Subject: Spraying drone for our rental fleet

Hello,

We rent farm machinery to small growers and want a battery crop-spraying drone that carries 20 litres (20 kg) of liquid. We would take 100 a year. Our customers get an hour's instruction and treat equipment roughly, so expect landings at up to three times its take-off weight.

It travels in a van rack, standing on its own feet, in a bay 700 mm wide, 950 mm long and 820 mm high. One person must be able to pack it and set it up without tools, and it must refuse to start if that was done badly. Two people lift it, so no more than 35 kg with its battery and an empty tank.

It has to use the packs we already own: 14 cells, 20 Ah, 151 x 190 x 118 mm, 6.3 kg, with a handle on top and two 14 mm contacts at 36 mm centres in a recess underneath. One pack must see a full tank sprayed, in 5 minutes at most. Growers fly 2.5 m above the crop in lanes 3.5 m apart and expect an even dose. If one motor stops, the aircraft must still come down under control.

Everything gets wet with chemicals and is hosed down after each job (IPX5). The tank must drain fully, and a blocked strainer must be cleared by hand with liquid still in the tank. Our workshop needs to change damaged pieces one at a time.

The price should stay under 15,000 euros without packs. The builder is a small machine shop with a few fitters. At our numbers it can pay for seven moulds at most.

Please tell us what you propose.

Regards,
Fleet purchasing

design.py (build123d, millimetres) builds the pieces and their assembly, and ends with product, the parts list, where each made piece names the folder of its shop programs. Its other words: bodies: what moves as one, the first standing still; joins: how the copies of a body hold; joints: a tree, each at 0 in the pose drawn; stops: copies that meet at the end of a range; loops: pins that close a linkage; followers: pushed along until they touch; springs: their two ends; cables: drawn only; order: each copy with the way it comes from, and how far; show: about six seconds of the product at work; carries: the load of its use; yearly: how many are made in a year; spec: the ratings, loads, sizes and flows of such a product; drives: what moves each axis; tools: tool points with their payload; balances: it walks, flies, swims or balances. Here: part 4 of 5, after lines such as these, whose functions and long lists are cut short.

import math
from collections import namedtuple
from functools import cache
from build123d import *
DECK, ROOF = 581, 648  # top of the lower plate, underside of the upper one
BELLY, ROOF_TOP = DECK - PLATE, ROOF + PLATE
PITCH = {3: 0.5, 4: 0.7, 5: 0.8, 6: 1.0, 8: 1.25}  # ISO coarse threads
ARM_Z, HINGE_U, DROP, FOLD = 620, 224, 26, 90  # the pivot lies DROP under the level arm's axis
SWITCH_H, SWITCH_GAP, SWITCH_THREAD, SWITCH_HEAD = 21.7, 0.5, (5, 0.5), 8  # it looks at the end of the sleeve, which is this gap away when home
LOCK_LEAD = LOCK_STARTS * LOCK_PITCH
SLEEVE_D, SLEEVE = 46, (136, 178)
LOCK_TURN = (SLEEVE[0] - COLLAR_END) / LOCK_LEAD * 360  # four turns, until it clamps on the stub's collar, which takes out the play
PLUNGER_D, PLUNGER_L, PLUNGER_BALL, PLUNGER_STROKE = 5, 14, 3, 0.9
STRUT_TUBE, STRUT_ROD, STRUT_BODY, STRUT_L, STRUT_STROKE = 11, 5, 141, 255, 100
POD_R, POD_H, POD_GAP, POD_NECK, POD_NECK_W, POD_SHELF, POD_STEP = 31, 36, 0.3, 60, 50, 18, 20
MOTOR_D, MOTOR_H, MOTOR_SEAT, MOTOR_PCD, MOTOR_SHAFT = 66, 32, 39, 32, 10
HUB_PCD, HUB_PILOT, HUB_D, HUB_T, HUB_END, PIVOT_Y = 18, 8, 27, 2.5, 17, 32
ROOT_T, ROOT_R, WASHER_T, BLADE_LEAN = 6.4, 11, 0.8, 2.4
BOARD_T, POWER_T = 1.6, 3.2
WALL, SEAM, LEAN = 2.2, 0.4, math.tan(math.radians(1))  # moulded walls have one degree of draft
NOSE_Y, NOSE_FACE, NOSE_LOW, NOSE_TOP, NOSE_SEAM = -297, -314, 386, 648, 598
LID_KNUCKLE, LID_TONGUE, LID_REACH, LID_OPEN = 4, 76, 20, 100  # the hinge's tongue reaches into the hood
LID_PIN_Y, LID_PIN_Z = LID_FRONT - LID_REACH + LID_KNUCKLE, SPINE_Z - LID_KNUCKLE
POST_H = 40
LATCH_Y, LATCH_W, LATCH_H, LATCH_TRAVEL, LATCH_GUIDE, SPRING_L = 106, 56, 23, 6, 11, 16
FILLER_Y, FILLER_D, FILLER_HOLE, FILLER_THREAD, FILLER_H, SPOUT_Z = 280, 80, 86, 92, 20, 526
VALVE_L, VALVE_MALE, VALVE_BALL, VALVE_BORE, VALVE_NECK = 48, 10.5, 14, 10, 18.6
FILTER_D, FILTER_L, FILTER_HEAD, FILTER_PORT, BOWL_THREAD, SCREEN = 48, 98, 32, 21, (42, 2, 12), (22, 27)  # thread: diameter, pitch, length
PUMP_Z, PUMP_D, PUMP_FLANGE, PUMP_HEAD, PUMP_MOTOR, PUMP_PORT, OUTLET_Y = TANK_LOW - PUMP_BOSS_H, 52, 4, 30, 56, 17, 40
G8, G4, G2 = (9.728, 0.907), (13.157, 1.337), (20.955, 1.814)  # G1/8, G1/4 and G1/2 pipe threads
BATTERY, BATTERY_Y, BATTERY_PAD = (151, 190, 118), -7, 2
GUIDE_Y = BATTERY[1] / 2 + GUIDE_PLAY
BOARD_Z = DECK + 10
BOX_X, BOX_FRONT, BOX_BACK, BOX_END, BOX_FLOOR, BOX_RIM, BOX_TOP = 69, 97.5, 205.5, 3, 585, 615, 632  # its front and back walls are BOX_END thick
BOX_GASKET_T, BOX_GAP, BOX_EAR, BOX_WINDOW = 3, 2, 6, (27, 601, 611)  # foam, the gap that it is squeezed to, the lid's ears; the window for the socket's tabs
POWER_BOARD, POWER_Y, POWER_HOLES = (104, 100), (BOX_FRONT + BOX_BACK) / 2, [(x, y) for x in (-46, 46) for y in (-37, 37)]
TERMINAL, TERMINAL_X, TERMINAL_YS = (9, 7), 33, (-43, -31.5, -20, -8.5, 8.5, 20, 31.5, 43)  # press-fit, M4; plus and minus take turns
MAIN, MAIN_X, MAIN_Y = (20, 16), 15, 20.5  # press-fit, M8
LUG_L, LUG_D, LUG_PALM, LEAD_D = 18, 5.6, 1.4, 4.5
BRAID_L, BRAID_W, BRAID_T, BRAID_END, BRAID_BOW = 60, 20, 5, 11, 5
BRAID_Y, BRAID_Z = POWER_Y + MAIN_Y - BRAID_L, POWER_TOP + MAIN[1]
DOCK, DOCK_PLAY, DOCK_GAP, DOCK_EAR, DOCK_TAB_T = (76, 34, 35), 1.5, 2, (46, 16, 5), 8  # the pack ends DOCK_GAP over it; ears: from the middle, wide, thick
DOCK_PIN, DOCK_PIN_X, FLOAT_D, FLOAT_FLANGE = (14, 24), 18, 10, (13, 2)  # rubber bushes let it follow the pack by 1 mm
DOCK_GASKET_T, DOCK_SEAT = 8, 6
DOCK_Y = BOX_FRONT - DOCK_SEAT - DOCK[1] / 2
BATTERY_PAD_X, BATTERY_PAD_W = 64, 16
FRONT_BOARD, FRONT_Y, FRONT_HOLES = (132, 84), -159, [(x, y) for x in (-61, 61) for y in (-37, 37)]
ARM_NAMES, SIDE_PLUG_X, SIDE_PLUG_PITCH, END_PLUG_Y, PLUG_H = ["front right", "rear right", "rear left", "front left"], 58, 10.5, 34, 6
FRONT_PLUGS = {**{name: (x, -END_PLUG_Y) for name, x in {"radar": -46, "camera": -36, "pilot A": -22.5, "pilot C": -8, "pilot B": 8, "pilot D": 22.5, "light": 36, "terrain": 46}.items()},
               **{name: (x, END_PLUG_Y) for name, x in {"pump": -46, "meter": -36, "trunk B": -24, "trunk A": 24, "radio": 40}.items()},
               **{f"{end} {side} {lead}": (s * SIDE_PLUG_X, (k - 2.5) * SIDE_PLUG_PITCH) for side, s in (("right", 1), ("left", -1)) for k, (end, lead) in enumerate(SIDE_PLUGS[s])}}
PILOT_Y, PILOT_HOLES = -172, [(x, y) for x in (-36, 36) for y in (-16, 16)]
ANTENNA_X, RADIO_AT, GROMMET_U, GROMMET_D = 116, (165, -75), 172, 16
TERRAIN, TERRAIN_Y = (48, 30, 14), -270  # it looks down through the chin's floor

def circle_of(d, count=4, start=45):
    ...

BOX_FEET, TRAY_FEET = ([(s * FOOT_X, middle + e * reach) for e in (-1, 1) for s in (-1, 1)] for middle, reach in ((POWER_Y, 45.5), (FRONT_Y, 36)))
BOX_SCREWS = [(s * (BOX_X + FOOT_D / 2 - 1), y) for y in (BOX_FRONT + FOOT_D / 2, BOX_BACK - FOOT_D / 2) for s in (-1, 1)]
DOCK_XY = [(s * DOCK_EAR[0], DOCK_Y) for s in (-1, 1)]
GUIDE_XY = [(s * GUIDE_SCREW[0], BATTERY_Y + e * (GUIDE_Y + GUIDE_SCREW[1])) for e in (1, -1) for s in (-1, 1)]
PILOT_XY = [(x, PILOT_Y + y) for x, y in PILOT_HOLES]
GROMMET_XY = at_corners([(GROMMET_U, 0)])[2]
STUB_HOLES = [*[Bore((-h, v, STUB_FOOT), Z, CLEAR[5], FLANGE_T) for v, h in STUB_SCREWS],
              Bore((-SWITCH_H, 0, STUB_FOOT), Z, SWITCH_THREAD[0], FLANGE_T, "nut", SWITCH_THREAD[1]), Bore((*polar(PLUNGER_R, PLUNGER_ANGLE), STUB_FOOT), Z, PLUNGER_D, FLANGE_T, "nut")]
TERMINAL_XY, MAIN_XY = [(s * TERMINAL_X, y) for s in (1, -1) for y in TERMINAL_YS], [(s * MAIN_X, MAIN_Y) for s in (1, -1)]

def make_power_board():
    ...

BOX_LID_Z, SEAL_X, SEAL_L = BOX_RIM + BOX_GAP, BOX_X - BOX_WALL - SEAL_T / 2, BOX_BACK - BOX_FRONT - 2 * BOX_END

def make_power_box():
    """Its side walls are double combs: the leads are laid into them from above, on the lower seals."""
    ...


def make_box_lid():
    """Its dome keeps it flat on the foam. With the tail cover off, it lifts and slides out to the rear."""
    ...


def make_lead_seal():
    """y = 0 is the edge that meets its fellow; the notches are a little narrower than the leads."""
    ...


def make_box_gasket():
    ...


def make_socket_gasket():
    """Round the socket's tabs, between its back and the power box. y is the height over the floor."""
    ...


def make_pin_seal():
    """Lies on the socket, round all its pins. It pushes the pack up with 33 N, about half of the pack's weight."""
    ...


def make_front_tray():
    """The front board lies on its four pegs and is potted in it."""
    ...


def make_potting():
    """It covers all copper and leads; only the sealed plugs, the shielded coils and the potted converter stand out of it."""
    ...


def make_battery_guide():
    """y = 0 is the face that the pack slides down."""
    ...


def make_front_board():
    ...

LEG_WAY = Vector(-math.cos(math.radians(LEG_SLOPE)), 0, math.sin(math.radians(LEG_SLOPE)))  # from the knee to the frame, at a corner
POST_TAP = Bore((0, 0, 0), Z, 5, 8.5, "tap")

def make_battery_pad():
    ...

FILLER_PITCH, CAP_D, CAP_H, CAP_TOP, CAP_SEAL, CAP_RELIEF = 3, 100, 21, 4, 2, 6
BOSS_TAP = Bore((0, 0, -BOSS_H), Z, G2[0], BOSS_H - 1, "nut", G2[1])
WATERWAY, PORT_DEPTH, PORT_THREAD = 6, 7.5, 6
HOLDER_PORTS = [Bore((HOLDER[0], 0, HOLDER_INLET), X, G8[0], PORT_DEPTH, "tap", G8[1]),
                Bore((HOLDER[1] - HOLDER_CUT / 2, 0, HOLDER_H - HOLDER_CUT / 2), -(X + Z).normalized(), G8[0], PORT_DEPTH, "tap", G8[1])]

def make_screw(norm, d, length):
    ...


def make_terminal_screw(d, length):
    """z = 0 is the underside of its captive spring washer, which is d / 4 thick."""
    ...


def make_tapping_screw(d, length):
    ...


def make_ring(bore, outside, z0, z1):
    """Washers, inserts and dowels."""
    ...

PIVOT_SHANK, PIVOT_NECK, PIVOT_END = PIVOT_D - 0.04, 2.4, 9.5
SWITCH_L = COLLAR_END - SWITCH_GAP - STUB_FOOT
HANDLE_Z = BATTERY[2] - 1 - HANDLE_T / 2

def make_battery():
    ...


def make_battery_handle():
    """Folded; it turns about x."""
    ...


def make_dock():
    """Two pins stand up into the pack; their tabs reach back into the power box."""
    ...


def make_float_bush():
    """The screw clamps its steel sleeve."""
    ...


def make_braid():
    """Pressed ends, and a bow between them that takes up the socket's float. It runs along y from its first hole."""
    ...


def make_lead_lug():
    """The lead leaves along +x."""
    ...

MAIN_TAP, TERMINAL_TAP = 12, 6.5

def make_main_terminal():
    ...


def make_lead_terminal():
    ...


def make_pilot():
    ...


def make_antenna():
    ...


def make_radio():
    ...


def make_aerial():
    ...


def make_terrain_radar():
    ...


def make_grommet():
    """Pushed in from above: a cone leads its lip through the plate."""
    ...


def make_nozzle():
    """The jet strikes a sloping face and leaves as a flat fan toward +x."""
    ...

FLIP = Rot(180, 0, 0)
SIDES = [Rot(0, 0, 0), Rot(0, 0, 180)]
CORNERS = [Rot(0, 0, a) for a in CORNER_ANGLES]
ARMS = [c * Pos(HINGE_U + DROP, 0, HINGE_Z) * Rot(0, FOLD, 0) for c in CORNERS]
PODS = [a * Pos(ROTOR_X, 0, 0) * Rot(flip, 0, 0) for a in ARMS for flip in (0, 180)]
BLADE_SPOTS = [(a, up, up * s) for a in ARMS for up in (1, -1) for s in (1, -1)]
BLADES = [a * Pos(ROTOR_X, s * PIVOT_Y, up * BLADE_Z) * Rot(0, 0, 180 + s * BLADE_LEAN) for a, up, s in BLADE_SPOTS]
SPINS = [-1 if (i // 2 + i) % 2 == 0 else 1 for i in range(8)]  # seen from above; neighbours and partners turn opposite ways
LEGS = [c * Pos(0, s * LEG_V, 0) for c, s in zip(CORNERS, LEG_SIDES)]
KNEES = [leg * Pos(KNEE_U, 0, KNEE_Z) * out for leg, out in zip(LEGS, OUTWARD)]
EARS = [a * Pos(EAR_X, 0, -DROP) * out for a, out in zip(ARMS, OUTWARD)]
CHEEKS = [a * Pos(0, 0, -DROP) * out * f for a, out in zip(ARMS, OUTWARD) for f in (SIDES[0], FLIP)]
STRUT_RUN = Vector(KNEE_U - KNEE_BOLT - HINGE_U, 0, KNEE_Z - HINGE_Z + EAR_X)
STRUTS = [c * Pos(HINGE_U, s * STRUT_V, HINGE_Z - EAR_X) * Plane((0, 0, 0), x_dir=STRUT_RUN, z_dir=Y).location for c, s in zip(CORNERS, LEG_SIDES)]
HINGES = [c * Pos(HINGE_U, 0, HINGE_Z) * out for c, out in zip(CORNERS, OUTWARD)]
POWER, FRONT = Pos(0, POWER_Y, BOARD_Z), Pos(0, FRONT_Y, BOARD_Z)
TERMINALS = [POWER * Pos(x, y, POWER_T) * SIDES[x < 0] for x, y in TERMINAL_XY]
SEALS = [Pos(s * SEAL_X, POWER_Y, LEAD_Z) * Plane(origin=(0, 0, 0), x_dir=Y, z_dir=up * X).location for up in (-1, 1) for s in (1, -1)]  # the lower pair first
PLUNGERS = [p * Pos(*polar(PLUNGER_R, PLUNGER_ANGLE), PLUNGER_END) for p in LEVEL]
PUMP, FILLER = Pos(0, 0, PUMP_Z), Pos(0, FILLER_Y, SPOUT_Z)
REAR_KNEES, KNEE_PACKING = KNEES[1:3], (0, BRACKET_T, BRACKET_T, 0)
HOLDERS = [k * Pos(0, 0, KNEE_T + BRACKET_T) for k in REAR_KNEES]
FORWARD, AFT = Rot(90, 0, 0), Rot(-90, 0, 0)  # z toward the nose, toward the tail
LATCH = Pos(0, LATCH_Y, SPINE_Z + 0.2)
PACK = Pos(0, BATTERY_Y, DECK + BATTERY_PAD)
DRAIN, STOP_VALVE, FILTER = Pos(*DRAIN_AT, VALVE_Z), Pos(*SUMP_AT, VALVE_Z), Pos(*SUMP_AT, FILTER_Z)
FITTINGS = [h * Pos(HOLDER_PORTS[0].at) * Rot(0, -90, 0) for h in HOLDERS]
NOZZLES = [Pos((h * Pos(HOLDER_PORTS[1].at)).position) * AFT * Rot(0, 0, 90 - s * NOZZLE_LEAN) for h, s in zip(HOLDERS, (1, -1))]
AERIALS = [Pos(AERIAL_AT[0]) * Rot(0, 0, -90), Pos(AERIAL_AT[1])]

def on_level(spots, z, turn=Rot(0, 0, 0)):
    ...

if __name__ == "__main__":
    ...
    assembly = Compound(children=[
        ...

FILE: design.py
        *[p * make_nozzle() for p in NOZZLES],  # Nozzle
        *[Pos(s * BATTERY_PAD_X, BATTERY_Y, DECK) * make_battery_pad() for s in (-1, 1)],  # Battery pad
        *[Pos(0, BATTERY_Y, DECK) * s * Pos(0, GUIDE_Y, 0) * make_battery_guide() for s in SIDES],  # Battery guide
        *[p * make_tapping_screw(3.5, 13) for p in on_level(GUIDE_XY, BELLY, FLIP)],  # Guide screw
        PACK * make_battery(),  # Battery-1
        PACK * Pos(0, 0, HANDLE_Z) * make_battery_handle(),  # Battery handle-1
        Pos(0, DOCK_Y, DECK) * make_dock(),  # Battery socket-1
        Pos(0, BOX_FRONT - DOCK_SEAT + DOCK_GASKET_T, 0) * FORWARD * make_socket_gasket(),  # Socket gasket-1
        Pos(0, DOCK_Y, DECK + DOCK[2]) * make_pin_seal(),  # Pin seal-1
        *[p * make_float_bush() for p in on_level(DOCK_XY, DECK)],  # Float bush
        *[p * make_screw("ISO7380", 4, 12) for p in on_level(DOCK_XY, DECK + DOCK_EAR[2] + FLOAT_FLANGE[1])],  # Dock screw
        Pos(0, 0, 0) * make_power_box(),  # Power box-1
        *[p * make_ring(3, 4, -6, 0) for p in on_level(BOX_SCREWS, BOX_LID_Z)],  # Box insert
        *[p * make_tapping_screw(3.5, 9.5) for p in on_level(BOX_FEET + TRAY_FEET, BELLY, FLIP)],  # Foot screw
        POWER * make_power_board(),  # Power board-1
        *[POWER * Pos(x, y, POWER_T) * make_tapping_screw(2.9, 9.5) for x, y in POWER_HOLES],  # Board screw
        *[POWER * Pos(x, y, POWER_T) * make_main_terminal() for x, y in MAIN_XY],  # Main terminal
        *[Pos(x, BRAID_Y, BRAID_Z) * make_braid() for x, _ in MAIN_XY],  # Main braid
        *[Pos(x, BRAID_Y + y, BRAID_Z + BRAID_T) * make_terminal_screw(8, 16) for x, _ in MAIN_XY for y in (0, BRAID_L)],  # Braid screw
        *[p * make_lead_terminal() for p in TERMINALS],  # Lead terminal
        *[p * Pos(0, 0, TERMINAL[1]) * make_lead_lug() for p in TERMINALS],  # Lead lug
        *[p * Pos(0, 0, TERMINAL[1] + LUG_PALM) * make_terminal_screw(4, 8) for p in TERMINALS],  # Terminal screw
        *[p * make_lead_seal() for p in SEALS],  # Lead seal
        *[Pos(0, POWER_Y + e * (SEAL_L + BOX_END) / 2, BOX_LID_Z - BOX_GASKET_T) * make_box_gasket() for e in (-1, 1)],  # Box gasket
        Pos(0, 0, 0) * make_box_lid(),  # Box lid-1
        *[p * make_screw("ISO7380", 3, 12) for p in on_level(BOX_SCREWS, BOX_LID_Z + BOX_EAR)],  # Box screw
        Pos(0, 0, 0) * make_front_tray(),  # Front tray-1
        FRONT * make_front_board(),  # Front board-1
        Pos(0, 0, 0) * make_potting(),  # Potting-1
        Pos(0, PILOT_Y, ROOF_TOP) * make_pilot(),  # Flight controller-1
        *[p * make_screw("ISO7380", 3, 8) for p in on_level(PILOT_XY, ROOF_TOP + 2)],  # Pilot screw
        *[s * Pos(ANTENNA_X, 0, ROOF_TOP) * make_antenna() for s in SIDES],  # Antenna
        Pos(*RADIO_AT, DECK) * make_radio(),  # Radio-1
        *[p * make_aerial() for p in AERIALS],  # Radio aerial
        Pos(0, TERRAIN_Y, NOSE_LOW + WALL) * make_terrain_radar(),  # Terrain radar-1
        Pos(*GROMMET_XY, BELLY) * make_grommet(),  # Grommet-1
    ])


# ---------------------------------------------------------------- product
def copies(name, count, group=0):
    """The names of one group's copies, where each group has count of them."""
    return [f"{name}-{group * count + k + 1}" for k in range(count)]


def kit(group, **counts):
    return [copy for name, count in counts.items() for copy in copies(name.replace("_", " "), count, group)]


def spot(place, x=0, y=0, z=0):
    return [round(v, 3) for v in (place * Pos(x, y, z)).position]


def way(place, x=0, y=0, z=1):
    return [round(v, 6) for v in (place * Pos(x, y, z)).position - place.position]


def put(names, toward=None, travel=40, **more):
    names = [names] if isinstance(names, str) else names
    return {"put": names, **({"from": list(toward), "travel": travel} if toward else {}), **more}


def made(folder, material, finish, **more):
    return {"folder": folder, "material": material, "finish": finish, **more}


def unit(name, material, finish, grams, **more):
    return {"bought": name, "material": material, "finish": finish, "grams": grams, **more}


def thread(male, d, pitch, start, end):
    return {"male": male, "d": d, "pitch": pitch, "from": list(start), "to": list(end)}


def tapped(bores):
    return [thread(False, b.d, b.pitch or PITCH[b.d], b.at, Vector(b.at) + b.along * b.depth) for b in bores if b.kind in ("tap", "nut")]


AL, HARD_AL, STAINLESS = "aluminium 6061-T6", "aluminium 7075-T6", "stainless steel 303"
ANODISED, ORANGE, GRAPHITE, BLACK = "black anodised", "#f2500c paint", "#303236 paint", "#1b1c1e plastic"
MOTOR = "brushless outrunner motor 5820, 140 KV, 14S 60 A, IPX6"
PACK_UNIT = "lithium pack 14S 20 Ah 51.8 V 25C with folding handle, CAN protection board, thermistor and 500 A fuse"
VALVE = "mini ball valve G1/2, male to female, T handle, PP with EPDM seats"
PUMP_UNIT = "brushless motor 14S 60 W with diaphragm pump head, 5 L/min, hose 10 in, G1/4 out, and PWM driver"
FILTER_UNIT = "angle line filter G1/2 to hose 10, screw-off bowl, 50 mesh, PP with EPDM seal"
PLUNGER = "ball plunger M5 x 14, socket, stainless, 6 to 12 N"
STRUT = "gas spring with eyes 5/11, stroke 100, length 255, 80 N, oil-damped both ways, 800 N s/m"
UP, DOWN, AHEAD, ASTERN = (0, 0, 1), (0, 0, -1), (0, -1, 0), (0, 1, 0)
ROTOR_NAMES = [f"{arm} {level} rotor" for arm in ARM_NAMES for level in ("upper", "lower")]
BLADE_NAMES = [f"Blade {'CCW' if SPINS[k // 2] > 0 else 'CW'}-{k // 4 * 2 + k % 2 + 1}" for k in range(16)]
BLADE_BODIES = [f"{rotor} blade {k}" for rotor in ROTOR_NAMES for k in (1, 2)]
SPREAD, BLADE_SWING = 90 + BLADE_LEAN, [-6, 222]  # in flight; from where it meets its partner to where its root meets the hub
LID_AT, SKIRT_NAMES = [0, LID_PIN_Y, LID_PIN_Z], copies("Skirt screw", 8)
LOWER_NUT_NAMES, UPPER_NUT_NAMES = copies("Large plate nut", 10), copies("Large plate nut", 14)[10:] + copies("Small plate nut", 4)
KNEE_BOLTS, POST_BOLTS = ([f"{name}-1", *copies(f"Rear {name.lower()}", 2), f"{name}-2"] for name in ("Knee bolt", "Post bolt"))
VALVE_THREADS = [thread(True, *G2, (0, 0, VALVE_L / 2), (0, 0, VALVE_L / 2 - VALVE_MALE)), thread(False, *G2, (0, 0, -VALVE_L / 2), (0, 0, 11 - VALVE_L / 2))]
BOWL_SPAN, PORT_SPAN = ((0, 0, -FILTER_HEAD), (0, 0, -FILTER_HEAD - BOWL_THREAD[2])), ((0, 0, 0), (0, 0, -PORT_THREAD))

pieces = {
    "Lower plate": made("lower_plate", AL, ANODISED),
    "Upper plate": made("upper_plate", AL, ANODISED),
    "Rail": made("rail", AL, ANODISED),
    "Hinge fork": made("hinge_fork", AL, ANODISED),
    "Stop angle": made("stop_angle", AL, ANODISED),
    "Leg doubler": made("leg_doubler", AL, ANODISED),
    "Lock stub": made("lock_stub", HARD_AL, "aluminium", threads=tapped(STUB_HOLES)),
    "Hinge pin": made("hinge_pin", STAINLESS, "stainless steel"),
    "Knuckle": made("knuckle", AL, ANODISED),
    "Arm tube": made("arm_tube", AL, ANODISED),
    "Thread cradle": made("thread_cradle", AL, ANODISED),
    "Lock sleeve": made("lock_sleeve", AL, ANODISED),
    "Strut clamp": made("strut_clamp", AL, ANODISED),
    "Strut ear": made("strut_ear", AL, ANODISED),
    "Lead guard": made("lead_guard", "ASA", BLACK),
    "Pod half": made("pod_half", AL, ANODISED),
    "Hub plate": made("hub_plate", HARD_AL, ANODISED),
    "Hub spacer": made("hub_spacer", AL, "aluminium"),
    "Blade CCW": made("blade_ccw", "PA6-GF30", BLACK),
    "Blade CW": made("blade_cw", "PA6-GF30", BLACK),
    "Lamp cup": made("lamp_cup", AL, ANODISED),
    "Lamp lens": made("lamp_lens", "acrylic", "#ff6a14 plastic"),
    "Lamp board": made("lamp_board", "FR4", "white plastic"),
    "Hoop": made("hoop", AL, ANODISED),
    "Crossbar": made("crossbar", AL, ANODISED),
    "Skid pad": made("skid_pad", "foam", "#343537 foam"),
    "Leg socket": made("leg_socket", AL, ANODISED),
    "Knee half": made("knee_half", AL, ANODISED),
    "Strut post": made("strut_post", STAINLESS, "stainless steel", threads=tapped([POST_TAP])),
    "Side cover": made("side_cover", "ASA", GRAPHITE),
    "Flank skirt": made("flank_skirt", "PA12", GRAPHITE),
    "End skirt A": made("end_skirt_a", "PA12", GRAPHITE),
    "End skirt B": made("end_skirt_b", "PA12", GRAPHITE),
    "Hood": made("hood", "PA12", ORANGE),
    "Chin": made("chin", "PA12", ORANGE),
    "Bezel": made("bezel", "PA12", ORANGE),
    "Tail cover": made("tail_cover", "PA12", ORANGE),
    "Lid": made("lid", "PA12", ORANGE),
    "Latch": made("latch", "PA12", ORANGE),
    "Latch keeper": made("latch_keeper", "PA12", BLACK),
    "Latch spring": made("latch_spring", "stainless steel 304", "stainless steel"),
    "Lid pad": made("lid_pad", "foam", "black foam"),
    "Battery pad": made("battery_pad", "rubber EPDM", "black rubber"),
    "Nose gasket": made("nose_gasket", "foam", "black foam"),
    "Nose glass": made("nose_glass", "acrylic", "#0c0e10 plastic"),
    "Lamp window": made("lamp_window", "acrylic", "clear"),
    "Nose board": made("nose_board", "FR4", "black plastic"),
    "Power board": made("power_board", "FR4", "black plastic"),
    "Power box": made("power_box", "PA12", GRAPHITE),
    "Box lid": made("box_lid", "PA12", GRAPHITE),
    "Box gasket": made("box_gasket", "foam", "black foam"),  # closed-cell EPDM, as are the seals
    "Lead seal": made("lead_seal", "foam", "black foam"),
    "Socket gasket": made("socket_gasket", "foam", "black foam"),
    "Pin seal": made("pin_seal", "foam", "black foam"),
    "Front tray": made("front_tray", "PA12", BLACK),
    "Battery guide": made("battery_guide", "PA12", BLACK),
    "Front board": made("front_board", "FR4", "green plastic"),
    "Tank": made("tank", "HDPE", "#b9bfc2 plastic"),  # unpigmented, so the level shows through
    "Tank hanger": made("tank_hanger", "PA6-GF30", BLACK),
    "Hanger web": made("hanger_web", AL, ANODISED),
    "Tank steady": made("tank_steady", "PA12", BLACK),
    "Tank pad": made("tank_pad", "foam", "black foam"),
    "Filler neck": made("filler_neck", "HDPE", "#b9bfc2 plastic", threads=[thread(True, FILLER_THREAD, FILLER_PITCH, (0, 0, 8), (0, 0, FILLER_H))]),
    "Filler cap": made("filler_cap", "HDPE", BLACK, threads=[thread(False, FILLER_THREAD, FILLER_PITCH, (0, 0, CAP_TOP - CAP_H), (0, 0, -CAP_RELIEF))]),
    "Cap gasket": made("cap_gasket", "rubber EPDM", "black rubber"),
    "Sump boss": made("drain_boss", "HDPE", BLACK, threads=tapped([BOSS_TAP])),
    "Drain boss": made("drain_boss", "HDPE", BLACK, threads=tapped([BOSS_TAP])),
    "Pump boss": made("pump_boss", "HDPE", BLACK),
    "Nozzle bracket": made("nozzle_bracket", AL, ANODISED),
    "Nozzle holder": made("nozzle_holder", "acetal (POM)", BLACK, threads=tapped(HOLDER_PORTS)),
    "Motor base": unit(MOTOR, "aluminium 7075", ANODISED, 57, threads=[thread(False, 4, 0.7, (x, y, 0), (x, y, 7)) for x, y in circle_of(MOTOR_PCD)]),
    "Motor windings": unit(MOTOR, "copper on silicon steel", "copper", 235),
    "Motor bearing": unit(MOTOR, "bearing steel", "steel", 9),
    "Motor bell": unit(MOTOR, "aluminium and steel", ANODISED, 160, threads=[thread(False, 3, 0.5, (x, y, MOTOR_SEAT), (x, y, MOTOR_SEAT - 8)) for x, y in circle_of(HUB_PCD)]),
    "Motor controller": unit("potted speed controller 14S 80 A with flying leads, opto-isolated PWM and isolated CAN inputs, 12 V lamp output", "aluminium", ANODISED, 70),
    "Phase plug": unit("4 mm gold bullet plug and socket, 70 A, in shrink sleeves", "brass", BLACK, 2.5),
    "Lamp plug": unit("keyed in-line plug and socket, 2 pins, 1 A", "PA6", "white plastic", 0.5),
    "Lock plunger": unit(PLUNGER, "stainless steel 303", "stainless steel", 1.64, threads=[thread(True, PLUNGER_D, PITCH[PLUNGER_D], (0, 0, -PLUNGER_L), (0, 0, 0))]),
    "Plunger ball": unit(PLUNGER, "hardened stainless steel 420", "stainless steel", 0.11),
    "Gas spring tube": unit(STRUT, "stainless steel 304", "#6a6c70 paint", 45),
    "Gas spring rod": unit(STRUT, "stainless steel 304", "chrome", 22),
    "Hinge bush": unit("flanged plain bush 10 x 12 x 10, flange 18, plastic", "filled pa6 with solid lubricant", "dark grey plastic", 0.71),
    "Ear screw": unit("shoulder screw 5 x 6, M4, A2", "stainless steel 304", "stainless steel", 3.5, threads=[thread(True, 4, 0.7, (0, 0, 0), (0, 0, -8))]),
    "Blade bolt": unit("shoulder screw 6 x 12, M5, ISO 7379, A2", "stainless steel 304", "stainless steel", 6.4, threads=[thread(True, 5, 0.8, (0, 0, -PIVOT_NECK), (0, 0, -PIVOT_END))]),
    "Blade bush": unit("wrapped composite bush 6 x 8 x 6", "mild steel strip with sintered bronze and PTFE lining", "tin-plated steel", 0.99),
    "Blade washer": unit("plastic shim washer 6.4 x 14 x 0.8, nylon", "pa66", "white nylon", 0.11),
    "Knee washer": unit("large or penny washer ISO7093 M5, 15 x 1, A2", "stainless steel 304", "blackened steel", 1.21),
    "Arm switch": unit("flush inductive proximity switch M5x0.5, 1 mm on all metals, 12 V, PNP normally open, IP67", "stainless steel 304", "stainless steel", 3, threads=[thread(True, *SWITCH_THREAD, (0, 0, 0), (0, 0, SWITCH_L))]),
    "Battery": unit(PACK_UNIT, "lithium cells", "#3a3d42 plastic", 6280),
    "Battery handle": unit(PACK_UNIT, "PA6", BLACK, 20),
    "Battery socket": unit("floating drawer socket 60 V 400 A, 600 A for a minute, two 14 mm pins with M8 tabs, pre-charge and CAN pins", "PBT and copper", BLACK, 290,
                           threads=[thread(False, 8, PITCH[8], (x, BRAID_Y - DOCK_Y, BRAID_Z - DECK), (x, BRAID_Y - DOCK_Y, BRAID_Z - DECK - DOCK_TAB_T)) for x, _ in MAIN_XY]),
    "Float bush": unit("flanged rubber mounting bush 10 x 7 with steel sleeve for M4", "steel and rubber", "black rubber", 1.5),
    "Main braid": unit("sleeved flexible copper braid 70 mm2, 20 x 5, 60 between M8 holes, 350 A", "copper", "tin", 58),
    "Main terminal": unit("press-fit power terminal 20 x 20, M8, 49 pins, 400 A", "brass", "tin", 51, threads=[thread(False, 8, PITCH[8], (0, 0, MAIN[1]), (0, 0, MAIN[1] - MAIN_TAP))]),
    "Braid screw": unit("button head screw M8 x 16 with captive spring washer, A2", "stainless steel 304", "stainless steel", 12, threads=[thread(True, 8, PITCH[8], (0, 0, 0), (0, 0, -14))]),
    "Lead terminal": unit("press-fit power terminal 9 x 9, M4, 8 pins, 100 A", "brass", "tin", 4.5, threads=[thread(False, 4, PITCH[4], (0, 0, TERMINAL[1]), (0, 0, TERMINAL[1] - TERMINAL_TAP))]),
    "Lead lug": unit("crimped tube lug 4 mm2, M4, 70 A", "copper", "tin", 2),
    "Terminal screw": unit("button head screw M4 x 8 with captive spring washer, A2", "stainless steel 304", "stainless steel", 1.6, threads=[thread(True, 4, PITCH[4], (0, 0, 0), (0, 0, -7))]),
    "Potting": unit("two-part polyurethane potting compound, Shore A 60, 80 ml", "polyurethane rubber", "black rubber", 90),
    "Light potting": unit("clear two-part polyurethane potting compound, 8 ml", "polyurethane rubber", "clear", 9),
    "Flight controller": unit("agricultural flight controller 5 V 3 W for hard mounting, sensors damped inside at 30 Hz, two supply inputs, dual CAN, 12 PWM outputs, IP67", "aluminium", "aluminium", 70),
    "Antenna": unit("RTK satellite antenna 5 V 0.5 W, self-adhesive", "ABS", BLACK, 35),
    "Radio": unit("sealed 2.4 GHz control and video radio 12 V 4 W, two aerial sockets, self-adhesive", "aluminium", ANODISED, 40),
    "Radio aerial": unit("flat 2.4 GHz dipole antenna, self-adhesive", "FR4", BLACK, 3),
    "Terrain radar": unit("sealed 24 GHz radar altimeter 12 V 2 W, CAN, self-adhesive", "PBT", "#34373b plastic", 30),
    "Camera": unit("sealed camera module 12 V 2 W, M12 lens", "aluminium", "#4a4e54 paint", 60),
    "Radar": unit("77 GHz obstacle radar module 12 V 2 W", "PBT", "#34373b plastic", 55),
    "Pump": unit(PUMP_UNIT, "PP", BLACK, 290, threads=[thread(False, *G4, (0, OUTLET_Y, -PUMP_PORT), (0, OUTLET_Y - 10, -PUMP_PORT))]),
    "Pump rotor": unit(PUMP_UNIT, "aluminium and steel", ANODISED, 95),
    "Flow meter": unit("turbine flow meter G1/4 to push-in 8, 0.5 to 8 L/min, 12 V, open collector", "PP", BLACK, 40, threads=[thread(True, *G4, (0, 0, 0), (0, 0, 8))]),
    "Hose": unit("EPDM suction hose 10 x 14", "rubber EPDM", "black rubber", 20, flexible=True),
    "Hose clip": unit("ear clip 15.3", "stainless steel 304", "stainless steel", 1.7),
    "Feed line": unit("polyether PU tube 8 x 6, 10 bar, 300 long", "TPU", BLACK, 8, flexible=True),
    "Branch line": unit("polyether PU tube 8 x 6, 10 bar, 260 long", "TPU", BLACK, 7, flexible=True),
    "Line tee": unit("push-in tee for 8 mm tube, acetal with EPDM seals, 10 bar", "acetal (POM)", BLACK, 8),
    "Line fitting": unit("push-in fitting G1/8, 8 mm tube, straight, acetal with EPDM seal, 10 bar", "acetal (POM)", BLACK, 4, threads=[thread(True, *G8, *PORT_SPAN)]),
    "Line tie": unit("cable tie 4.8 x 200, nylon, 220 N", "PA66", BLACK, 0.8, flexible=True),
    "Nozzle": unit("flood nozzle 130 degrees, G1/8, with anti-drip valve, 2.4 L/min at 3 bar", "acetal (POM)", BLACK, 6, threads=[thread(True, *G8, *PORT_SPAN)]),
    "Cap vent": unit("snap-in membrane vent for a 10 mm hole, 10 L/min", "HDPE", BLACK, 0.5),
    "Filter head": unit(FILTER_UNIT, "PP", BLACK, 35, threads=[thread(True, *G2, (0, 0, 0), (0, 0, 10)), thread(True, *BOWL_THREAD[:2], *BOWL_SPAN)]),
    "Filter bowl": unit(FILTER_UNIT, "PP", BLACK, 32, threads=[thread(False, *BOWL_THREAD[:2], *BOWL_SPAN)]),
    "Strainer": unit(FILTER_UNIT, "PP", "blue plastic", 8),
    "Filler basket": unit("filler basket strainer 73 x 50, 30 mesh", "PP", "blue plastic", 15),
    "Drain valve": unit(VALVE, "PP", BLACK, 18, threads=VALVE_THREADS),
    "Drain handle": unit(VALVE, "PP", BLACK, 4),
    "Stop valve": unit(VALVE, "PP", BLACK, 18, threads=VALVE_THREADS),
    "Stop handle": unit(VALVE, "PP", BLACK, 4),
    "Grommet": unit("push-in rubber grommet for a 16 mm hole, 16 x 12, 2.5 mm panel", "rubber EPDM", "black rubber", 1.5),
    "Cover post": unit("male-female hexagon standoff M4 x 40 + 8, 7 across flats, brass", "brass", "nickel", 14.43, threads=[thread(True, 4, 0.7, (0, 0, -1.05), (0, 0, -8)), thread(False, 4, 0.7, (0, 0, POST_H), (0, 0, POST_H - 8))]),
    **{name: {"bought": size} for name, size in {"Buffer": "FOOT 20x8", "Hanger insert": "INSERT M5x10", "Pump insert": "INSERT M4x8", "Box insert": "INSERT M3x6",
                                                 "Large plate nut": "CLINCH M4", "Small plate nut": "CLINCH M3"}.items()},
    **{name: {"bought": size, "material": "stainless steel 304", "finish": "stainless steel"} for name, size in {
        "Rail screw": "ISO7380 M4x10", "Fork screw": "ISO7380 M5x12", "Angle screw": "ISO7380 M5x25", "Stub screw": "ISO7380 M5x16", "Hinge clip": "DIN6799 8",
        "Clamp screw": "ISO4762 M4x20", "Pod neck screw": "ISO4762 M4x12", "Pod flange screw": "ISO4762 M4x12", "Pod set screw": "ISO4026 M3x5", "Controller screw": "ISO4762 M3x10", "Motor screw": "ISO4762 M4x12",
        "Hub screw": "ISO7380 M3x20", "Nut washer": "ISO7089 M5", "Blade nut": "ISO7040 M5", "Lamp screw": "ISO7380 M3x8", "Socket screw": "ISO7380 M6x20",
        "Leg bolt": "ISO7380 M5x40", "Leg nut": "ISO7040 M5", "Knee bolt": "ISO7380 M5x45", "Post bolt": "ISO7380 M5x40", "Knee nut": "ISO7040 M5", "Post clip": "DIN6799 4",
        "Skirt screw": "ISO7380 M4x8", "Lug screw": "TAPPING 3.5x25", "Cover screw": "TAPPING 3.5x13", "Hood screw": "ISO7380 M4x10", "Bezel screw": "TAPPING 2.9x13",
        "Sensor screw": "TAPPING 2.9x9.5", "Lid pin": "ISO2338 3x20", "Hanger screw": "ISO7380 M5x20", "Web screw": "ISO7380 M5x12", "Pump screw": "ISO7380 M4x12", "Holder screw": "ISO7380 M4x30",
        "Rear knee bolt": "ISO7380 M5x50", "Rear post bolt": "ISO7380 M5x45",
        "Dock screw": "ISO7380 M4x12", "Board screw": "TAPPING 2.9x9.5", "Foot screw": "TAPPING 3.5x9.5", "Box screw": "ISO7380 M3x12", "Pilot screw": "ISO7380 M3x8",
        "Stub dowel": "ISO2338 3x10", "Cradle pin": "ISO2338 3x5", "Guide screw": "TAPPING 3.5x13", "Steady screw": "TAPPING 3.5x13"}.items()},
    "Tube pin": {"bought": "ISO2338 3x6", "material": "stainless steel 304", "finish": "blackened steel"},
}

bodies, joints, stops, loops, drives, followers = {"frame": []}, [], [], [], [], []
# Screws in metal that have no nylon-insert nut are set with thread locker, and pipe threads with sealant, which lets nozzles, valves and filter be turned to their places.
joins = [*[[c, "Bezel-1", "glue"] for c in ("Nose glass-1", "Lamp window-1", "Nose gasket-1")], ["Lid pad-1", "Lid-1", "glue"], ["Radio-1", "Lower plate-1", "glue"],
         *[[c, "Tank-1", "weld"] for c in ("Filler neck-1", "Sump boss-1", "Drain boss-1", "Pump boss-1")],  # spin welds
         *[[c, "Box lid-1", "glue"] for c in (*copies("Box gasket", 2), *copies("Lead seal", 2, 1))], *[[c, "Power box-1", "glue"] for c in copies("Lead seal", 2)], ["Socket gasket-1", "Battery socket-1", "glue"], ["Pin seal-1", "Battery socket-1", "glue"],
         ["Potting-1", "Front tray-1", "glue"], ["Front board-1", "Potting-1", "glue"], ["Light potting-1", "Nose board-1", "glue"], *[[c, "Power board-1", "press"] for c in kit(0, Main_terminal=2, Lead_terminal=16)],
         ["Feed line-1", "Flow meter-1", "press"], ["Feed line-1", "Line tee-1", "press"], *[[f"Branch line-{n}", c, "press"] for n in (1, 2) for c in ("Line tee-1", f"Line fitting-{n}")],  # gripped by collets
         *[[f"Line tie-{n}", c, "tie"] for n in (1, 2) for c in ("Crossbar-2", f"Branch line-{n}")],
         ["Filler basket-1", "Filler neck-1", "rests"], ["Terrain radar-1", "Chin-1", "glue"], ["Radio aerial-1", "Chin-1", "glue"], ["Radio aerial-2", "Tail cover-1", "glue"],
         *[[f"Tank pad-{n}", f"Tank steady-{n}", "glue"] for n in (1, 2)],
         ["Cap gasket-1", "Filler cap-1", "press"],  # sprung into the groove behind the thread
         ["Cap vent-1", "Filler cap-1", "snap"], ["Grommet-1", "Lower plate-1", "snap"], ["Hose-1", "Filter head-1", "press"], ["Hose-1", "Pump-1", "press"],
         *[[c, other, kind] for name, count, other, kind in (("Antenna", 2, "Upper plate-1", "glue"), ("Battery pad", 2, "Lower plate-1", "glue"), ("Lid pin", 2, "Hood-1", "glue"),
                                                             ("Hose clip", 2, "Hose-1", "crimp")) for c in copies(name, count)],
         *[[c, "Lower plate-1", "press"] for c in LOWER_NUT_NAMES], *[[c, "Upper plate-1", "press"] for c in UPPER_NUT_NAMES],
         *[[c, f"Tank hanger-{k // 4 + 1}", "press"] for k, c in enumerate(copies("Hanger insert", 8))], *[[c, "Pump boss-1", "press"] for c in copies("Pump insert", 4)],
         *[[c, "Power box-1", "press"] for c in copies("Box insert", 4)],  # knurled and melted in
         *[[c, f"Hoop-{k // 2 + 1}", "glue"] for k, c in enumerate(copies("Skid pad", 4))]]
for i, name in enumerate(ARM_NAMES):
    n, arm, lock = i + 1, f"{name} arm", f"{name} lock"
    bodies[arm] = kit(i, Knuckle=1, Hinge_bush=2, Arm_tube=1, Tube_pin=6, Thread_cradle=1, Cradle_pin=1, Strut_clamp=1, Strut_ear=2, Clamp_screw=4, Ear_screw=1, Lead_guard=1, Pod_half=2, Pod_neck_screw=2, Pod_flange_screw=2, Pod_set_screw=2,
                      Motor_controller=2, Phase_plug=6, Lamp_plug=1, Controller_screw=4, Motor_base=2, Motor_windings=2, Motor_bearing=4, Motor_screw=8, Lamp_cup=1, Lamp_board=1, Lamp_screw=2, Lamp_lens=1)
    bodies.update({lock: [f"Lock sleeve-{n}"], f"{name} detent": [f"Plunger ball-{n}"], f"{name} strut": [f"Gas spring tube-{n}"], f"{name} strut rod": [f"Gas spring rod-{n}"]})
    across, push = way(CORNERS[i], 0, -1, 0), STRUT_L - STRUT_RUN.length
    # The gas spring passes centre: it holds the arm on its buffer with 12 N m, and up in the stub with 13 N m against 10 of weight. A hand moves it between the two
    joints += [{"name": arm, "type": "hinge", "on": "frame", "moves": arm, "at": spot(HINGES[i]), "axis": across, "range": [0, FOLD], "holds_by": "hand"},
               {"name": lock, "type": "screw", "on": arm, "moves": lock, "at": spot(ARMS[i], SLEEVE[0]), "axis": list(UP), "pitch": LOCK_LEAD, "range": [0, LOCK_TURN], "after": {arm: FOLD}},
               {"name": f"{name} detent", "type": "slide", "on": "frame", "moves": f"{name} detent", "at": spot(PLUNGERS[i]), "axis": way(PLUNGERS[i], z=-1), "range": [0, PLUNGER_STROKE]},
               {"name": f"{name} strut", "type": "hinge", "on": arm, "moves": f"{name} strut", "at": spot(STRUTS[i]), "axis": across},
               {"name": f"{name} strut rod", "type": "slide", "on": f"{name} strut", "moves": f"{name} strut rod", "at": spot(STRUTS[i], STRUT_BODY), "axis": way(STRUTS[i], 1, 0, 0), "range": [push - STRUT_STROKE, push]}]
    followers.append({"joint": f"{name} detent", "between": [f"Plunger ball-{n}", f"Lock sleeve-{n}"], "toward": -1})
    loops.append({"between": [f"{name} strut rod", "frame"], "at": spot(STRUTS[i], STRUT_RUN.length), "axis": across})
    stops += [{"joint": arm, "at": 0, "between": [f"Knuckle-{n}", f"Buffer-{n}"]}, {"joint": arm, "at": FOLD, "between": [f"Arm tube-{n}", f"Lock stub-{n}"]},
              {"joint": lock, "at": 0, "between": [f"Lock sleeve-{n}", f"Strut clamp-{n}"]}, {"joint": lock, "at": LOCK_TURN, "between": [f"Lock sleeve-{n}", f"Lock stub-{n}"]}]
    joins += [*[[f"{part}-{n}", f"Arm tube-{n}", "glue"] for part in ("Knuckle", "Thread cradle", "Strut clamp", "Lead guard")], *[[c, f"Knuckle-{n}", "press"] for c in copies("Hinge bush", 2, i)],
              *[[c, f"{('Knuckle', 'Strut clamp', 'Lead guard')[k // 2]}-{n}", "glue"] for k, c in enumerate(copies("Tube pin", 6, i))], *[[c, f"Arm tube-{n}", "clamp"] for c in copies("Pod half", 2, i)],
              [f"Cradle pin-{n}", f"Thread cradle-{n}", "glue"], *[[c, f"Hinge fork-{n}", "press"] for c in copies("Stub dowel", 2, i)],
              [f"Lamp lens-{n}", f"Lamp cup-{n}", "glue"],  # bedded in silicone, which seals the lamp and is peeled for service
              [f"Buffer-{n}", f"Stop angle-{n}", "glue"], [f"Hinge clip-{n}", f"Hinge pin-{n}", "snap"], [f"Post clip-{n}", f"Strut post-{n}", "snap"]]
    for r in (2 * i, 2 * i + 1):
        rotor, blades = ROTOR_NAMES[r], BLADE_BODIES[2 * r:2 * r + 2]
        bodies[rotor] = kit(r, Motor_bell=1, Hub_plate=2, Hub_spacer=1, Hub_screw=4, Blade_washer=4, Blade_bolt=2, Nut_washer=2, Blade_nut=2)
        joints.append({"name": rotor, "type": "hinge", "on": arm, "moves": rotor, "at": spot(PODS[r], z=POD_H), "axis": way(ARMS[i], z=SPINS[r]), "after": {arm: FOLD, **dict.fromkeys(blades, SPREAD)}})
        drives.append({"joint": rotor, "by": [f"Motor base-{r + 1}", f"Motor bell-{r + 1}"], "rated": 2.7, "peak": 3.9, "speed": 5800 * 6})  # 0.068 N m an ampere at 41 and 59 A, less 0.1 of drag
        for k in (2 * r, 2 * r + 1):
            bodies[BLADE_BODIES[k]] = [BLADE_NAMES[k], f"Blade bush-{k + 1}"]
            joins.append([f"Blade bush-{k + 1}", BLADE_NAMES[k], "press"])
            joints.append({"name": BLADE_BODIES[k], "type": "hinge", "on": rotor, "moves": BLADE_BODIES[k], "at": spot(BLADES[k]), "axis": way(ARMS[i], z=-BLADE_SPOTS[k][2]), "range": BLADE_SWING, "after": {arm: FOLD},
                           "holds_by": [f"Blade washer-{2 * k + 1}", BLADE_NAMES[k]]})

bodies.update({"lid": ["Lid-1", "Lid pad-1"], "latch": ["Latch-1", "Latch keeper-1", "Cover screw-3"], "pump": ["Pump rotor-1"], "cap": ["Filler cap-1", "Cap gasket-1", "Cap vent-1"], "battery": ["Battery-1"],
               "handle": ["Battery handle-1"], "drain": ["Drain handle-1"], "stop valve": ["Stop handle-1"], "bowl": ["Filter bowl-1", "Strainer-1"]})
joints += [{"name": "latch", "type": "slide", "on": "frame", "moves": "latch", "at": spot(LATCH), "axis": list(ASTERN), "range": [0, LATCH_TRAVEL]},
           {"name": "lid", "type": "hinge", "on": "frame", "moves": "lid", "at": LID_AT, "axis": [1, 0, 0], "range": [0, LID_OPEN], "after": {"latch": LATCH_TRAVEL}, "holds_by": "hand"},
           {"name": "battery", "type": "slide", "on": "frame", "moves": "battery", "at": [0, BATTERY_Y, DECK], "axis": list(UP), "range": [0, 130], "after": {"latch": LATCH_TRAVEL, "lid": LID_OPEN}, "comes_out": True, "holds_by": "hand"},
           {"name": "handle", "type": "hinge", "on": "battery", "moves": "handle", "at": spot(PACK, z=HANDLE_Z), "axis": [-1, 0, 0], "range": [0, 90], "after": {"latch": LATCH_TRAVEL, "lid": LID_OPEN}, "holds_by": "hand"},
           {"name": "drain", "type": "hinge", "on": "frame", "moves": "drain", "at": spot(DRAIN), "axis": list(ASTERN), "range": [0, 90]},
           {"name": "stop valve", "type": "hinge", "on": "frame", "moves": "stop valve", "at": spot(STOP_VALVE), "axis": list(ASTERN), "range": [0, 90]},
           {"name": "bowl", "type": "screw", "on": "frame", "moves": "bowl", "at": spot(FILTER, z=-FILTER_HEAD), "axis": list(DOWN), "pitch": BOWL_THREAD[1], "range": [0, BOWL_THREAD[2] / BOWL_THREAD[1] * 360], "comes_out": True},
           {"name": "pump", "type": "hinge", "on": "frame", "moves": "pump", "at": spot(PUMP, z=-PUMP_HEAD - PUMP_MOTOR), "axis": list(UP)},
           {"name": "cap", "type": "screw", "on": "frame", "moves": "cap", "at": spot(FILLER, z=FILLER_H), "axis": list(UP), "pitch": FILLER_PITCH, "range": [0, 1980], "comes_out": True}]
stops += [{"joint": "latch", "at": at, "between": ["Latch-1", "Tail cover-1"]} for at in (0, LATCH_TRAVEL)] + [{"joint": "lid", "at": 0, "between": ["Lid-1", "Tail cover-1"]}, {"joint": "battery", "at": 0, "between": ["Battery-1", "Battery pad-1"]}]
stops += [{"joint": "handle", "at": at, "between": ["Battery handle-1", "Battery-1"]} for at in (0, 90)]
stops.append({"joint": "lid", "at": LID_OPEN, "between": ["Lid-1", "Hood-1"]})  # the stay goes taut just before they meet and takes the hand's force
drives.append({"joint": "pump", "by": ["Pump-1", "Pump rotor-1"], "rated": 0.13, "peak": 0.3, "speed": 3500 * 6})


def rotor_steps(r):
    """Controller and motor are screwed to the open pod half and plugged together in it. The set screw stands out as a peg for the tube."""
    out, inside = way(PODS[r]), way(PODS[r], z=-1)
    return [put(f"Pod half-{r + 1}"), put(f"Pod set screw-{r + 1}", out), put(f"Motor controller-{r + 1}", out), put(copies("Controller screw", 2, r), out),
            put(kit(r, Motor_base=1, Motor_windings=1, Motor_bearing=2, Motor_bell=1), out), put(copies("Motor screw", 4, r), inside, 45),
            put(copies("Phase plug", 3, r) + [f"Lamp plug-{r // 2 + 1}"] * (r % 2 == 0), inside)]


def hub_steps(r):
    out, back, washers = way(PODS[r]), way(PODS[r], z=-1), copies("Blade washer", 4, r)
    blades = [step for k in (2 * r, 2 * r + 1) for step in ({"group": f"blade {k + 1}", "steps": [put(BLADE_NAMES[k]), put(f"Blade bush-{k + 1}", out)]}, put(f"@blade {k + 1}", out))]
    return [put(f"Hub plate-{2 * r + 1}"), put([f"Hub spacer-{r + 1}", *washers[::2]], out), *blades, put(washers[1::2], out), put(f"Hub plate-{2 * r + 2}", out),
            put(copies("Blade bolt", 2, r), out), put(copies("Nut washer", 2, r), back), put(copies("Blade nut", 2, r), back)]


def arm_steps(i):
    n, left, right = i + 1, way(ARMS[i], 0, 1, 0), way(ARMS[i], 0, -1, 0)
    pins, bushes, outward = copies("Tube pin", 6, i), copies("Hinge bush", 2, i), way(EARS[i])
    steps = [put(f"Arm tube-{n}"), put(f"Knuckle-{n}", UP, 70), put(bushes[0], outward), put(bushes[1], way(EARS[i], z=-1)), put(f"Thread cradle-{n}", DOWN, 460), put(f"Cradle pin-{n}", way(ARMS[i], z=-1)),
             put(f"Lock sleeve-{n}", path=[[0, 0, -28], [0, 0, -350]], lead=LOCK_LEAD, at=spot(ARMS[i], SLEEVE[0])), put(f"Strut clamp-{n}", DOWN, 360), put(f"Lead guard-{n}", DOWN, 110),
             put(pins[::2], right), put(pins[1::2], left)]
    for k in (2 * i, 2 * i + 1):
        steps += [put(f"Strut ear-{k + 1}", way(CHEEKS[k])), put(copies("Clamp screw", 2, k), way(CHEEKS[k]))]
    for r in (2 * i, 2 * i + 1):
        steps += [{"group": f"drive {r + 1}", "steps": rotor_steps(r)}, put(f"@drive {r + 1}", way(PODS[r]), 60)]
    for r in (2 * i, 2 * i + 1):
        steps += [put(kit(r, Pod_neck_screw=1, Pod_flange_screw=1), way(PODS[r]), 90)]
    for r in (2 * i, 2 * i + 1):
        out = way(PODS[r])
        steps += [{"group": f"propeller {r + 1}", "steps": hub_steps(r)}, put(f"@propeller {r + 1}", out), put(copies("Hub screw", 4, r), out)]
    return steps + [put(f"Lamp cup-{n}", DOWN), put(f"Lamp board-{n}", DOWN), put(copies("Lamp screw", 2, i), DOWN), put(f"Lamp lens-{n}", DOWN)]


def hoop_steps(h):
    steps = [put(f"Hoop-{h + 1}"), put(copies("Skid pad", 2, h), along=f"Hoop-{h + 1}")]
    for i in (2 * h, 2 * h + 1):
        steps += [put(f"Leg socket-{i + 1}", way(LEGS[i], *LEG_WAY), 50), put(f"Leg bolt-{i + 1}", way(KNEES[i], z=-1), 45), put(f"Leg nut-{i + 1}", way(KNEES[i]), 15)]
    return steps


def spray_steps(k):
    n, out = k + 1, way(HOLDERS[k])
    return [{"group": f"nozzle {n}", "steps": [put(f"Nozzle holder-{n}"), put(f"Nozzle-{n}", ASTERN), put(f"Line fitting-{n}", way(FITTINGS[k]))]}, put(f"@nozzle {n}", out), put(copies("Holder screw", 2, k), out)]


# The hose is pushed over the barbs with its ear clips on it
tank_steps = [put("Tank-1"), put("Filler neck-1", UP), {"group": "pump boss", "steps": [put("Pump boss-1"), put(copies("Pump insert", 4), DOWN)]}, put("@pump boss", DOWN),
              put(["Drain boss-1", "Sump boss-1"], DOWN), put(["Drain valve-1", "Drain handle-1"], DOWN), put(["Stop valve-1", "Stop handle-1"], DOWN), put(["Filter head-1", "Filter bowl-1", "Strainer-1"], DOWN),
              {"group": "pump", "steps": [put(["Pump-1", "Pump rotor-1"]), put("Flow meter-1", ASTERN)]}, put("@pump", path=[[0, -30, 0], [0, 0, -60]]), put(copies("Pump screw", 4), DOWN, 100),
              put("Hose-1", in_place="threaded"), put(copies("Hose clip", 2), in_place="opened"), put("Filler basket-1", UP, 70),
              {"group": "cap", "steps": [put("Filler cap-1"), put("Cap gasket-1", DOWN), put("Cap vent-1", UP)]}, put("@cap", UP),
              put("Tank hanger-1", (1, 0, 0), 60), put("Tank hanger-2", (-1, 0, 0), 60), put(copies("Hanger insert", 8), UP)]
order = [put("Lower plate-1"), put(LOWER_NUT_NAMES[:8], UP), put(LOWER_NUT_NAMES[8:], DOWN), put(kit(0, Hinge_fork=4, Rail=2, Battery_guide=2), UP),
         put(kit(0, Leg_doubler=4, Tank_steady=2), DOWN), put(kit(0, Stop_angle=4, Tank_pad=2), DOWN), put(kit(0, Angle_screw=8, Fork_screw=8, Rail_screw=4, Guide_screw=4), DOWN), put(copies("Steady screw", 4), UP)]
for i in range(4):
    n, out = i + 1, way(CORNERS[i], 1, 0, 0)
    order += [put([f"Buffer-{n}", *copies("Stub dowel", 2, i)], out, 90), {"group": f"stub {n}", "steps": [put(f"Lock stub-{n}"), put([f"Arm switch-{n}", f"Lock plunger-{n}", f"Plunger ball-{n}"], way(CORNERS[i], -1, 0, 0))]},
              put(f"@stub {n}", out, 90), put(copies("Stub screw", 4, i), out, 70)]
for h in range(2):
    order += [{"group": f"hoop {h + 1}", "steps": hoop_steps(h)}, put(f"@hoop {h + 1}", DOWN, 80), put(copies("Socket screw", 4, h), UP, 80)]
order += [{"group": "box", "steps": [put("Power box-1"), put(kit(0, Box_insert=4, Lead_seal=2), UP)]}, put("@box", UP, 90),
          {"group": "tray", "steps": [put("Front tray-1"), put("Front board-1", UP), put("Potting-1", in_place="poured")]}, put("@tray", UP, 90), put(copies("Foot screw", 8), DOWN),
          {"group": "tank", "steps": tank_steps}, put("@tank", DOWN, 600), put(copies("Hanger web", 4), UP), put(copies("Hanger screw", 8), UP, 80),
          put("Crossbar-1", path=[[0, 40, 0], [700, 0, 0]]), put("Crossbar-2", path=[[0, -40, 0], [700, 0, 0]])]
order += [{"group": "power board", "steps": [put("Power board-1"), put(kit(0, Lead_terminal=16, Main_terminal=2), UP)]}, put("@power board", UP, 80), put(copies("Board screw", 4), UP, 80),
          {"group": "socket", "steps": [put("Battery socket-1"), put("Socket gasket-1", ASTERN), put("Pin seal-1", UP), put(copies("Float bush", 2), UP)]}, put("@socket", path=[[0, -45, 0], [0, 0, 90]]),
          put(kit(0, Dock_screw=2, Main_braid=2, Grommet=1, Battery_pad=2, Radio=1), UP, 80), put(copies("Braid screw", 4), UP, 80)]
for i in range(4):
    out, back = way(KNEES[i]), way(KNEES[i], z=-1)
    order += [put(f"Knee half-{2 * i + 1}", out, 30), put(f"Knee half-{2 * i + 2}", back, 30), *[put(f"Nozzle bracket-{i}", out, 20)] * bool(KNEE_PACKING[i]), put(f"Knee washer-{3 * i + 1}", out, 20), put(KNEE_BOLTS[i], out, 55),
              put(f"Knee washer-{3 * i + 3}", back, 20), put(f"Knee nut-{i + 1}", back, 20)]
order += [{"group": "upper plate", "steps": [put("Upper plate-1"), put(UPPER_NUT_NAMES, DOWN)]}, put("@upper plate", UP),
          put(copies("Fork screw", 24)[8:] + copies("Rail screw", 4, 1) + copies("Web screw", 4), UP), put(kit(0, Cover_post=4, Antenna=2, Flight_controller=1), UP), put(copies("Pilot screw", 4), UP)]
for i in range(4):
    n, out, back = i + 1, way(HINGES[i]), way(HINGES[i], z=-1)
    order += [{"group": f"arm {n}", "steps": arm_steps(i)}, put(f"@arm {n}", way(CORNERS[i] * Rot(0, FOLD - 60, 0), 1, 0, 0), 500, turn={"at": spot(HINGES[i]), "axis": way(CORNERS[i], 0, -1, 0), "angle": 60}),
              put(f"Hinge pin-{n}", back, 70), put(f"Hinge clip-{n}", way(CORNERS[i], -1, 0, 0), 15),
              {"group": f"strut {n}", "steps": [put(f"Strut post-{n}"), put(kit(i, Gas_spring_tube=1, Gas_spring_rod=1), back), put(f"Post clip-{n}", way(KNEES[i] * FLIP, -1, 0, 0), 15)]},
              put(f"@strut {n}", path=[[0, 0, -25], way(CORNERS[i], 400, 0, 0)]), put(f"Ear screw-{n}", out, 20), put(f"Knee washer-{3 * i + 2}", out, 20), put(POST_BOLTS[i], out, 50)]
order += [put(copies("Lead lug", 16), UP, 70), put(copies("Terminal screw", 16), UP, 70),
          {"group": "box lid", "steps": [put("Box lid-1"), put(copies("Box gasket", 2), DOWN), put(copies("Lead seal", 2, 1), DOWN)]}, put("@box lid", path=[[0, 0, 13], [0, 150, 0]]), put(copies("Box screw", 4), UP, 60),
          *spray_steps(0), *spray_steps(1), put("Line tee-1", ASTERN), put(kit(0, Feed_line=1, Branch_line=2), in_place="threaded"), put(copies("Line tie", 2), in_place="tied")]
order += [put("Flank skirt-1", (1, 0, 0), 60), put("Flank skirt-2", (-1, 0, 0), 60), put(["End skirt A-1", "End skirt B-2"], AHEAD), put(["End skirt A-2", "End skirt B-1"], ASTERN), put(SKIRT_NAMES[:2] + SKIRT_NAMES[4:6], DOWN, 600),
          *[put([SKIRT_NAMES[k] for k in pair], path=[[0, 0, -100], [0, y, 0]]) for pair, y in (((2, 7), -400), ((3, 6), 400))],
          {"group": "chin", "steps": [put("Chin-1"), put(["Terrain radar-1", "Radio aerial-1"], path=[[-25, 0, 25], [0, -60, 0]])]}, put("@chin", AHEAD, 100),
          put(copies("Cover screw", 2), UP, 90), put(["Battery-1", "Battery handle-1"], UP, 130),
          {"group": "tail", "steps": [put("Tail cover-1"), put("Latch spring-1", path=[[0, -16, 0], [0, 0, 30]]), put("Latch-1", UP), put("Latch keeper-1", DOWN), put("Cover screw-3", DOWN), put("Radio aerial-2", AHEAD, 140)]},
          put("@tail", path=[[0, 11, 0], [0, 0, 150]]),
          {"group": "hood", "steps": [put("Hood-1"), put("Lid-1", ASTERN), put("Lid pad-1", DOWN), *[put(f"Lid pin-{n}", path=[[x, 0, 0], [0, 0, -120]]) for n, x in ((1, 22), (2, -22))]]},
          put("@hood", UP, 150, aside=dict.fromkeys(bodies["latch"], [0, LATCH_TRAVEL, 0])), put(copies("Hood screw", 4), UP),
          {"group": "bezel", "steps": [put("Bezel-1"), put("Nose glass-1", AHEAD), put("Lamp window-1", AHEAD), put(["Nose gasket-1", "Camera-1", "Radar-1"], ASTERN),
                                        {"group": "light", "steps": [put("Nose board-1"), put("Light potting-1", in_place="poured")]}, put("@light", ASTERN), put(copies("Sensor screw", 6), ASTERN)]},
          put("@bezel", AHEAD, 60), put(copies("Bezel screw", 10), AHEAD), put(copies("Side cover", 2), UP, 130), put(copies("Lug screw", 10), UP)]


def via(body, place, *rows):
    """Points on a cable's way, each as x, y, z and the heading there, in the coordinates of a place."""
    return [[body, spot(place, *row[:3]), way(place, *Vector(row[3:]).normalized())] for row in rows]


def run(side, *rows):
    """Points on the frame, given for the right side."""
    return via("frame", Pos(), *[(side * x, y, z, side * a, b, c) for x, y, z, a, b, c in rows])


def bent(d, *corners):
    """A way in straight runs from corner to corner, with bends that a cable of this diameter bears."""
    points = [Vector(c) for c in corners]
    rows = [(*points[0], *(points[1] - points[0]))]
    for a, b, c in zip(points, points[1:], points[2:]):
        come, go = (b - a).normalized(), (c - b).normalized()
        back = 3.2 * d * math.tan(math.radians(come.get_angle(go)) / 2)
        rows += [(*(b - come * back), *come), (*(b + go * back), *go)]
    return rows + [(*points[-1], *(points[-1] - points[-2]))]


def plug(name, z, side=1):
    """The corner at height z over one of the front board's plugs, and the plug's top."""
    x, y = FRONT_PLUGS[name]
    return [(side * x, FRONT_Y + y, z), (side * x, FRONT_Y + y, BOARD_Z + BOARD_T + PLUG_H)]


def cable(d, *legs, finish="black rubber"):
    return {"d": d, "finish": finish, "through": [point for leg in legs for point in leg]}


# Supply rails and what hangs on them
#   51.8 V (58.8 full), 180 A in hover, 330 A rated and 470 A for seconds, from the pack (own protection board, 500 A fuse) through its socket and two bolted 70 mm2 braids to the power board:
#     eight speed controllers, 41 A rated and 59 A peak each, on their own 12 AWG silicone leads, which are threaded up the arm and end in lugs in the power box
#       each controller feeds its motor on three 12 AWG leads with bullet plugs in the pod, and the upper one the arm's 12 V lamp through a plug
#     trunk A: feed A behind a 2 A fuse, and the pump, 1.2 A behind a 3 A fuse; trunk B: feed B behind a 2 A fuse, and the pack's CAN pair. The converters bear 100 V.
#   5 V, 1 A, from feed A, on pilot lead A: the flight controller with its two satellite antennas, 0.8 A, and nothing else
#   12 V, 1 A, from feed B: the radio, 0.35 A, and on pilot lead B a second 5 V for the flight controller, which draws on whichever input is live
#   12 V, 1 A, from feed B, each branch behind a resetting fuse: camera, obstacle radar and terrain radar 0.17 A each, nose light 0.1 A through a transistor, flow meter, four arm switches
# Commands
#   Each speed controller has a signal lead and a plug of its own on the front board, with two ways for its throttle; it follows CAN when the pulses fail, and stops when both do:
#     its own PWM line behind 100 ohms, on pilot lead C (upper motors, pump) or D (lower motors)
#     CAN 1, on pilot lead B, for the motors only: 250 kbit/s, two 120 ohm resistors at the hub, stubs of 1.1 m at most, isolated in each controller
#   CAN 2, on pilot lead A, has the pack and both radars, with 120 ohms on each board. No single lead, plug or short takes the throttle from more than one motor.
# An arm switch gives a high level only while it has supply and sees its sleeve home, so a dead rail or a broken lead reads as unlocked; the controller arms on four highs.
# The pack tells it charge, current and heat, and it holds the current to what the pack allows.
# On a lost link, a low pack, an empty tank (the meter stops) or a sleeve that backs off, it stops the pump, hovers, flies home and lands; the rotors keep running until it is down.
# Only the stop on the hand set, held for two seconds, ends all pulses and sends the stop on CAN 1.
SIGNAL_D, PHASE_D, LANE_X, LANE_PITCH, LANE_Z = 3.5, 3.2, 90, 5, DECK + 3
TRIO = [(LEAD_D, 4.8, 2.3, "red"), (LEAD_D, 4.8, -2.3, "black"), (SIGNAL_D, 8.4, 0, "grey")]  # a controller's leads: how they lie across and above the hinge's middle
PHASES = [(0, 2), (1.7, -1), (-1.7, -1)]  # the three lie across and above their common way
cables = []
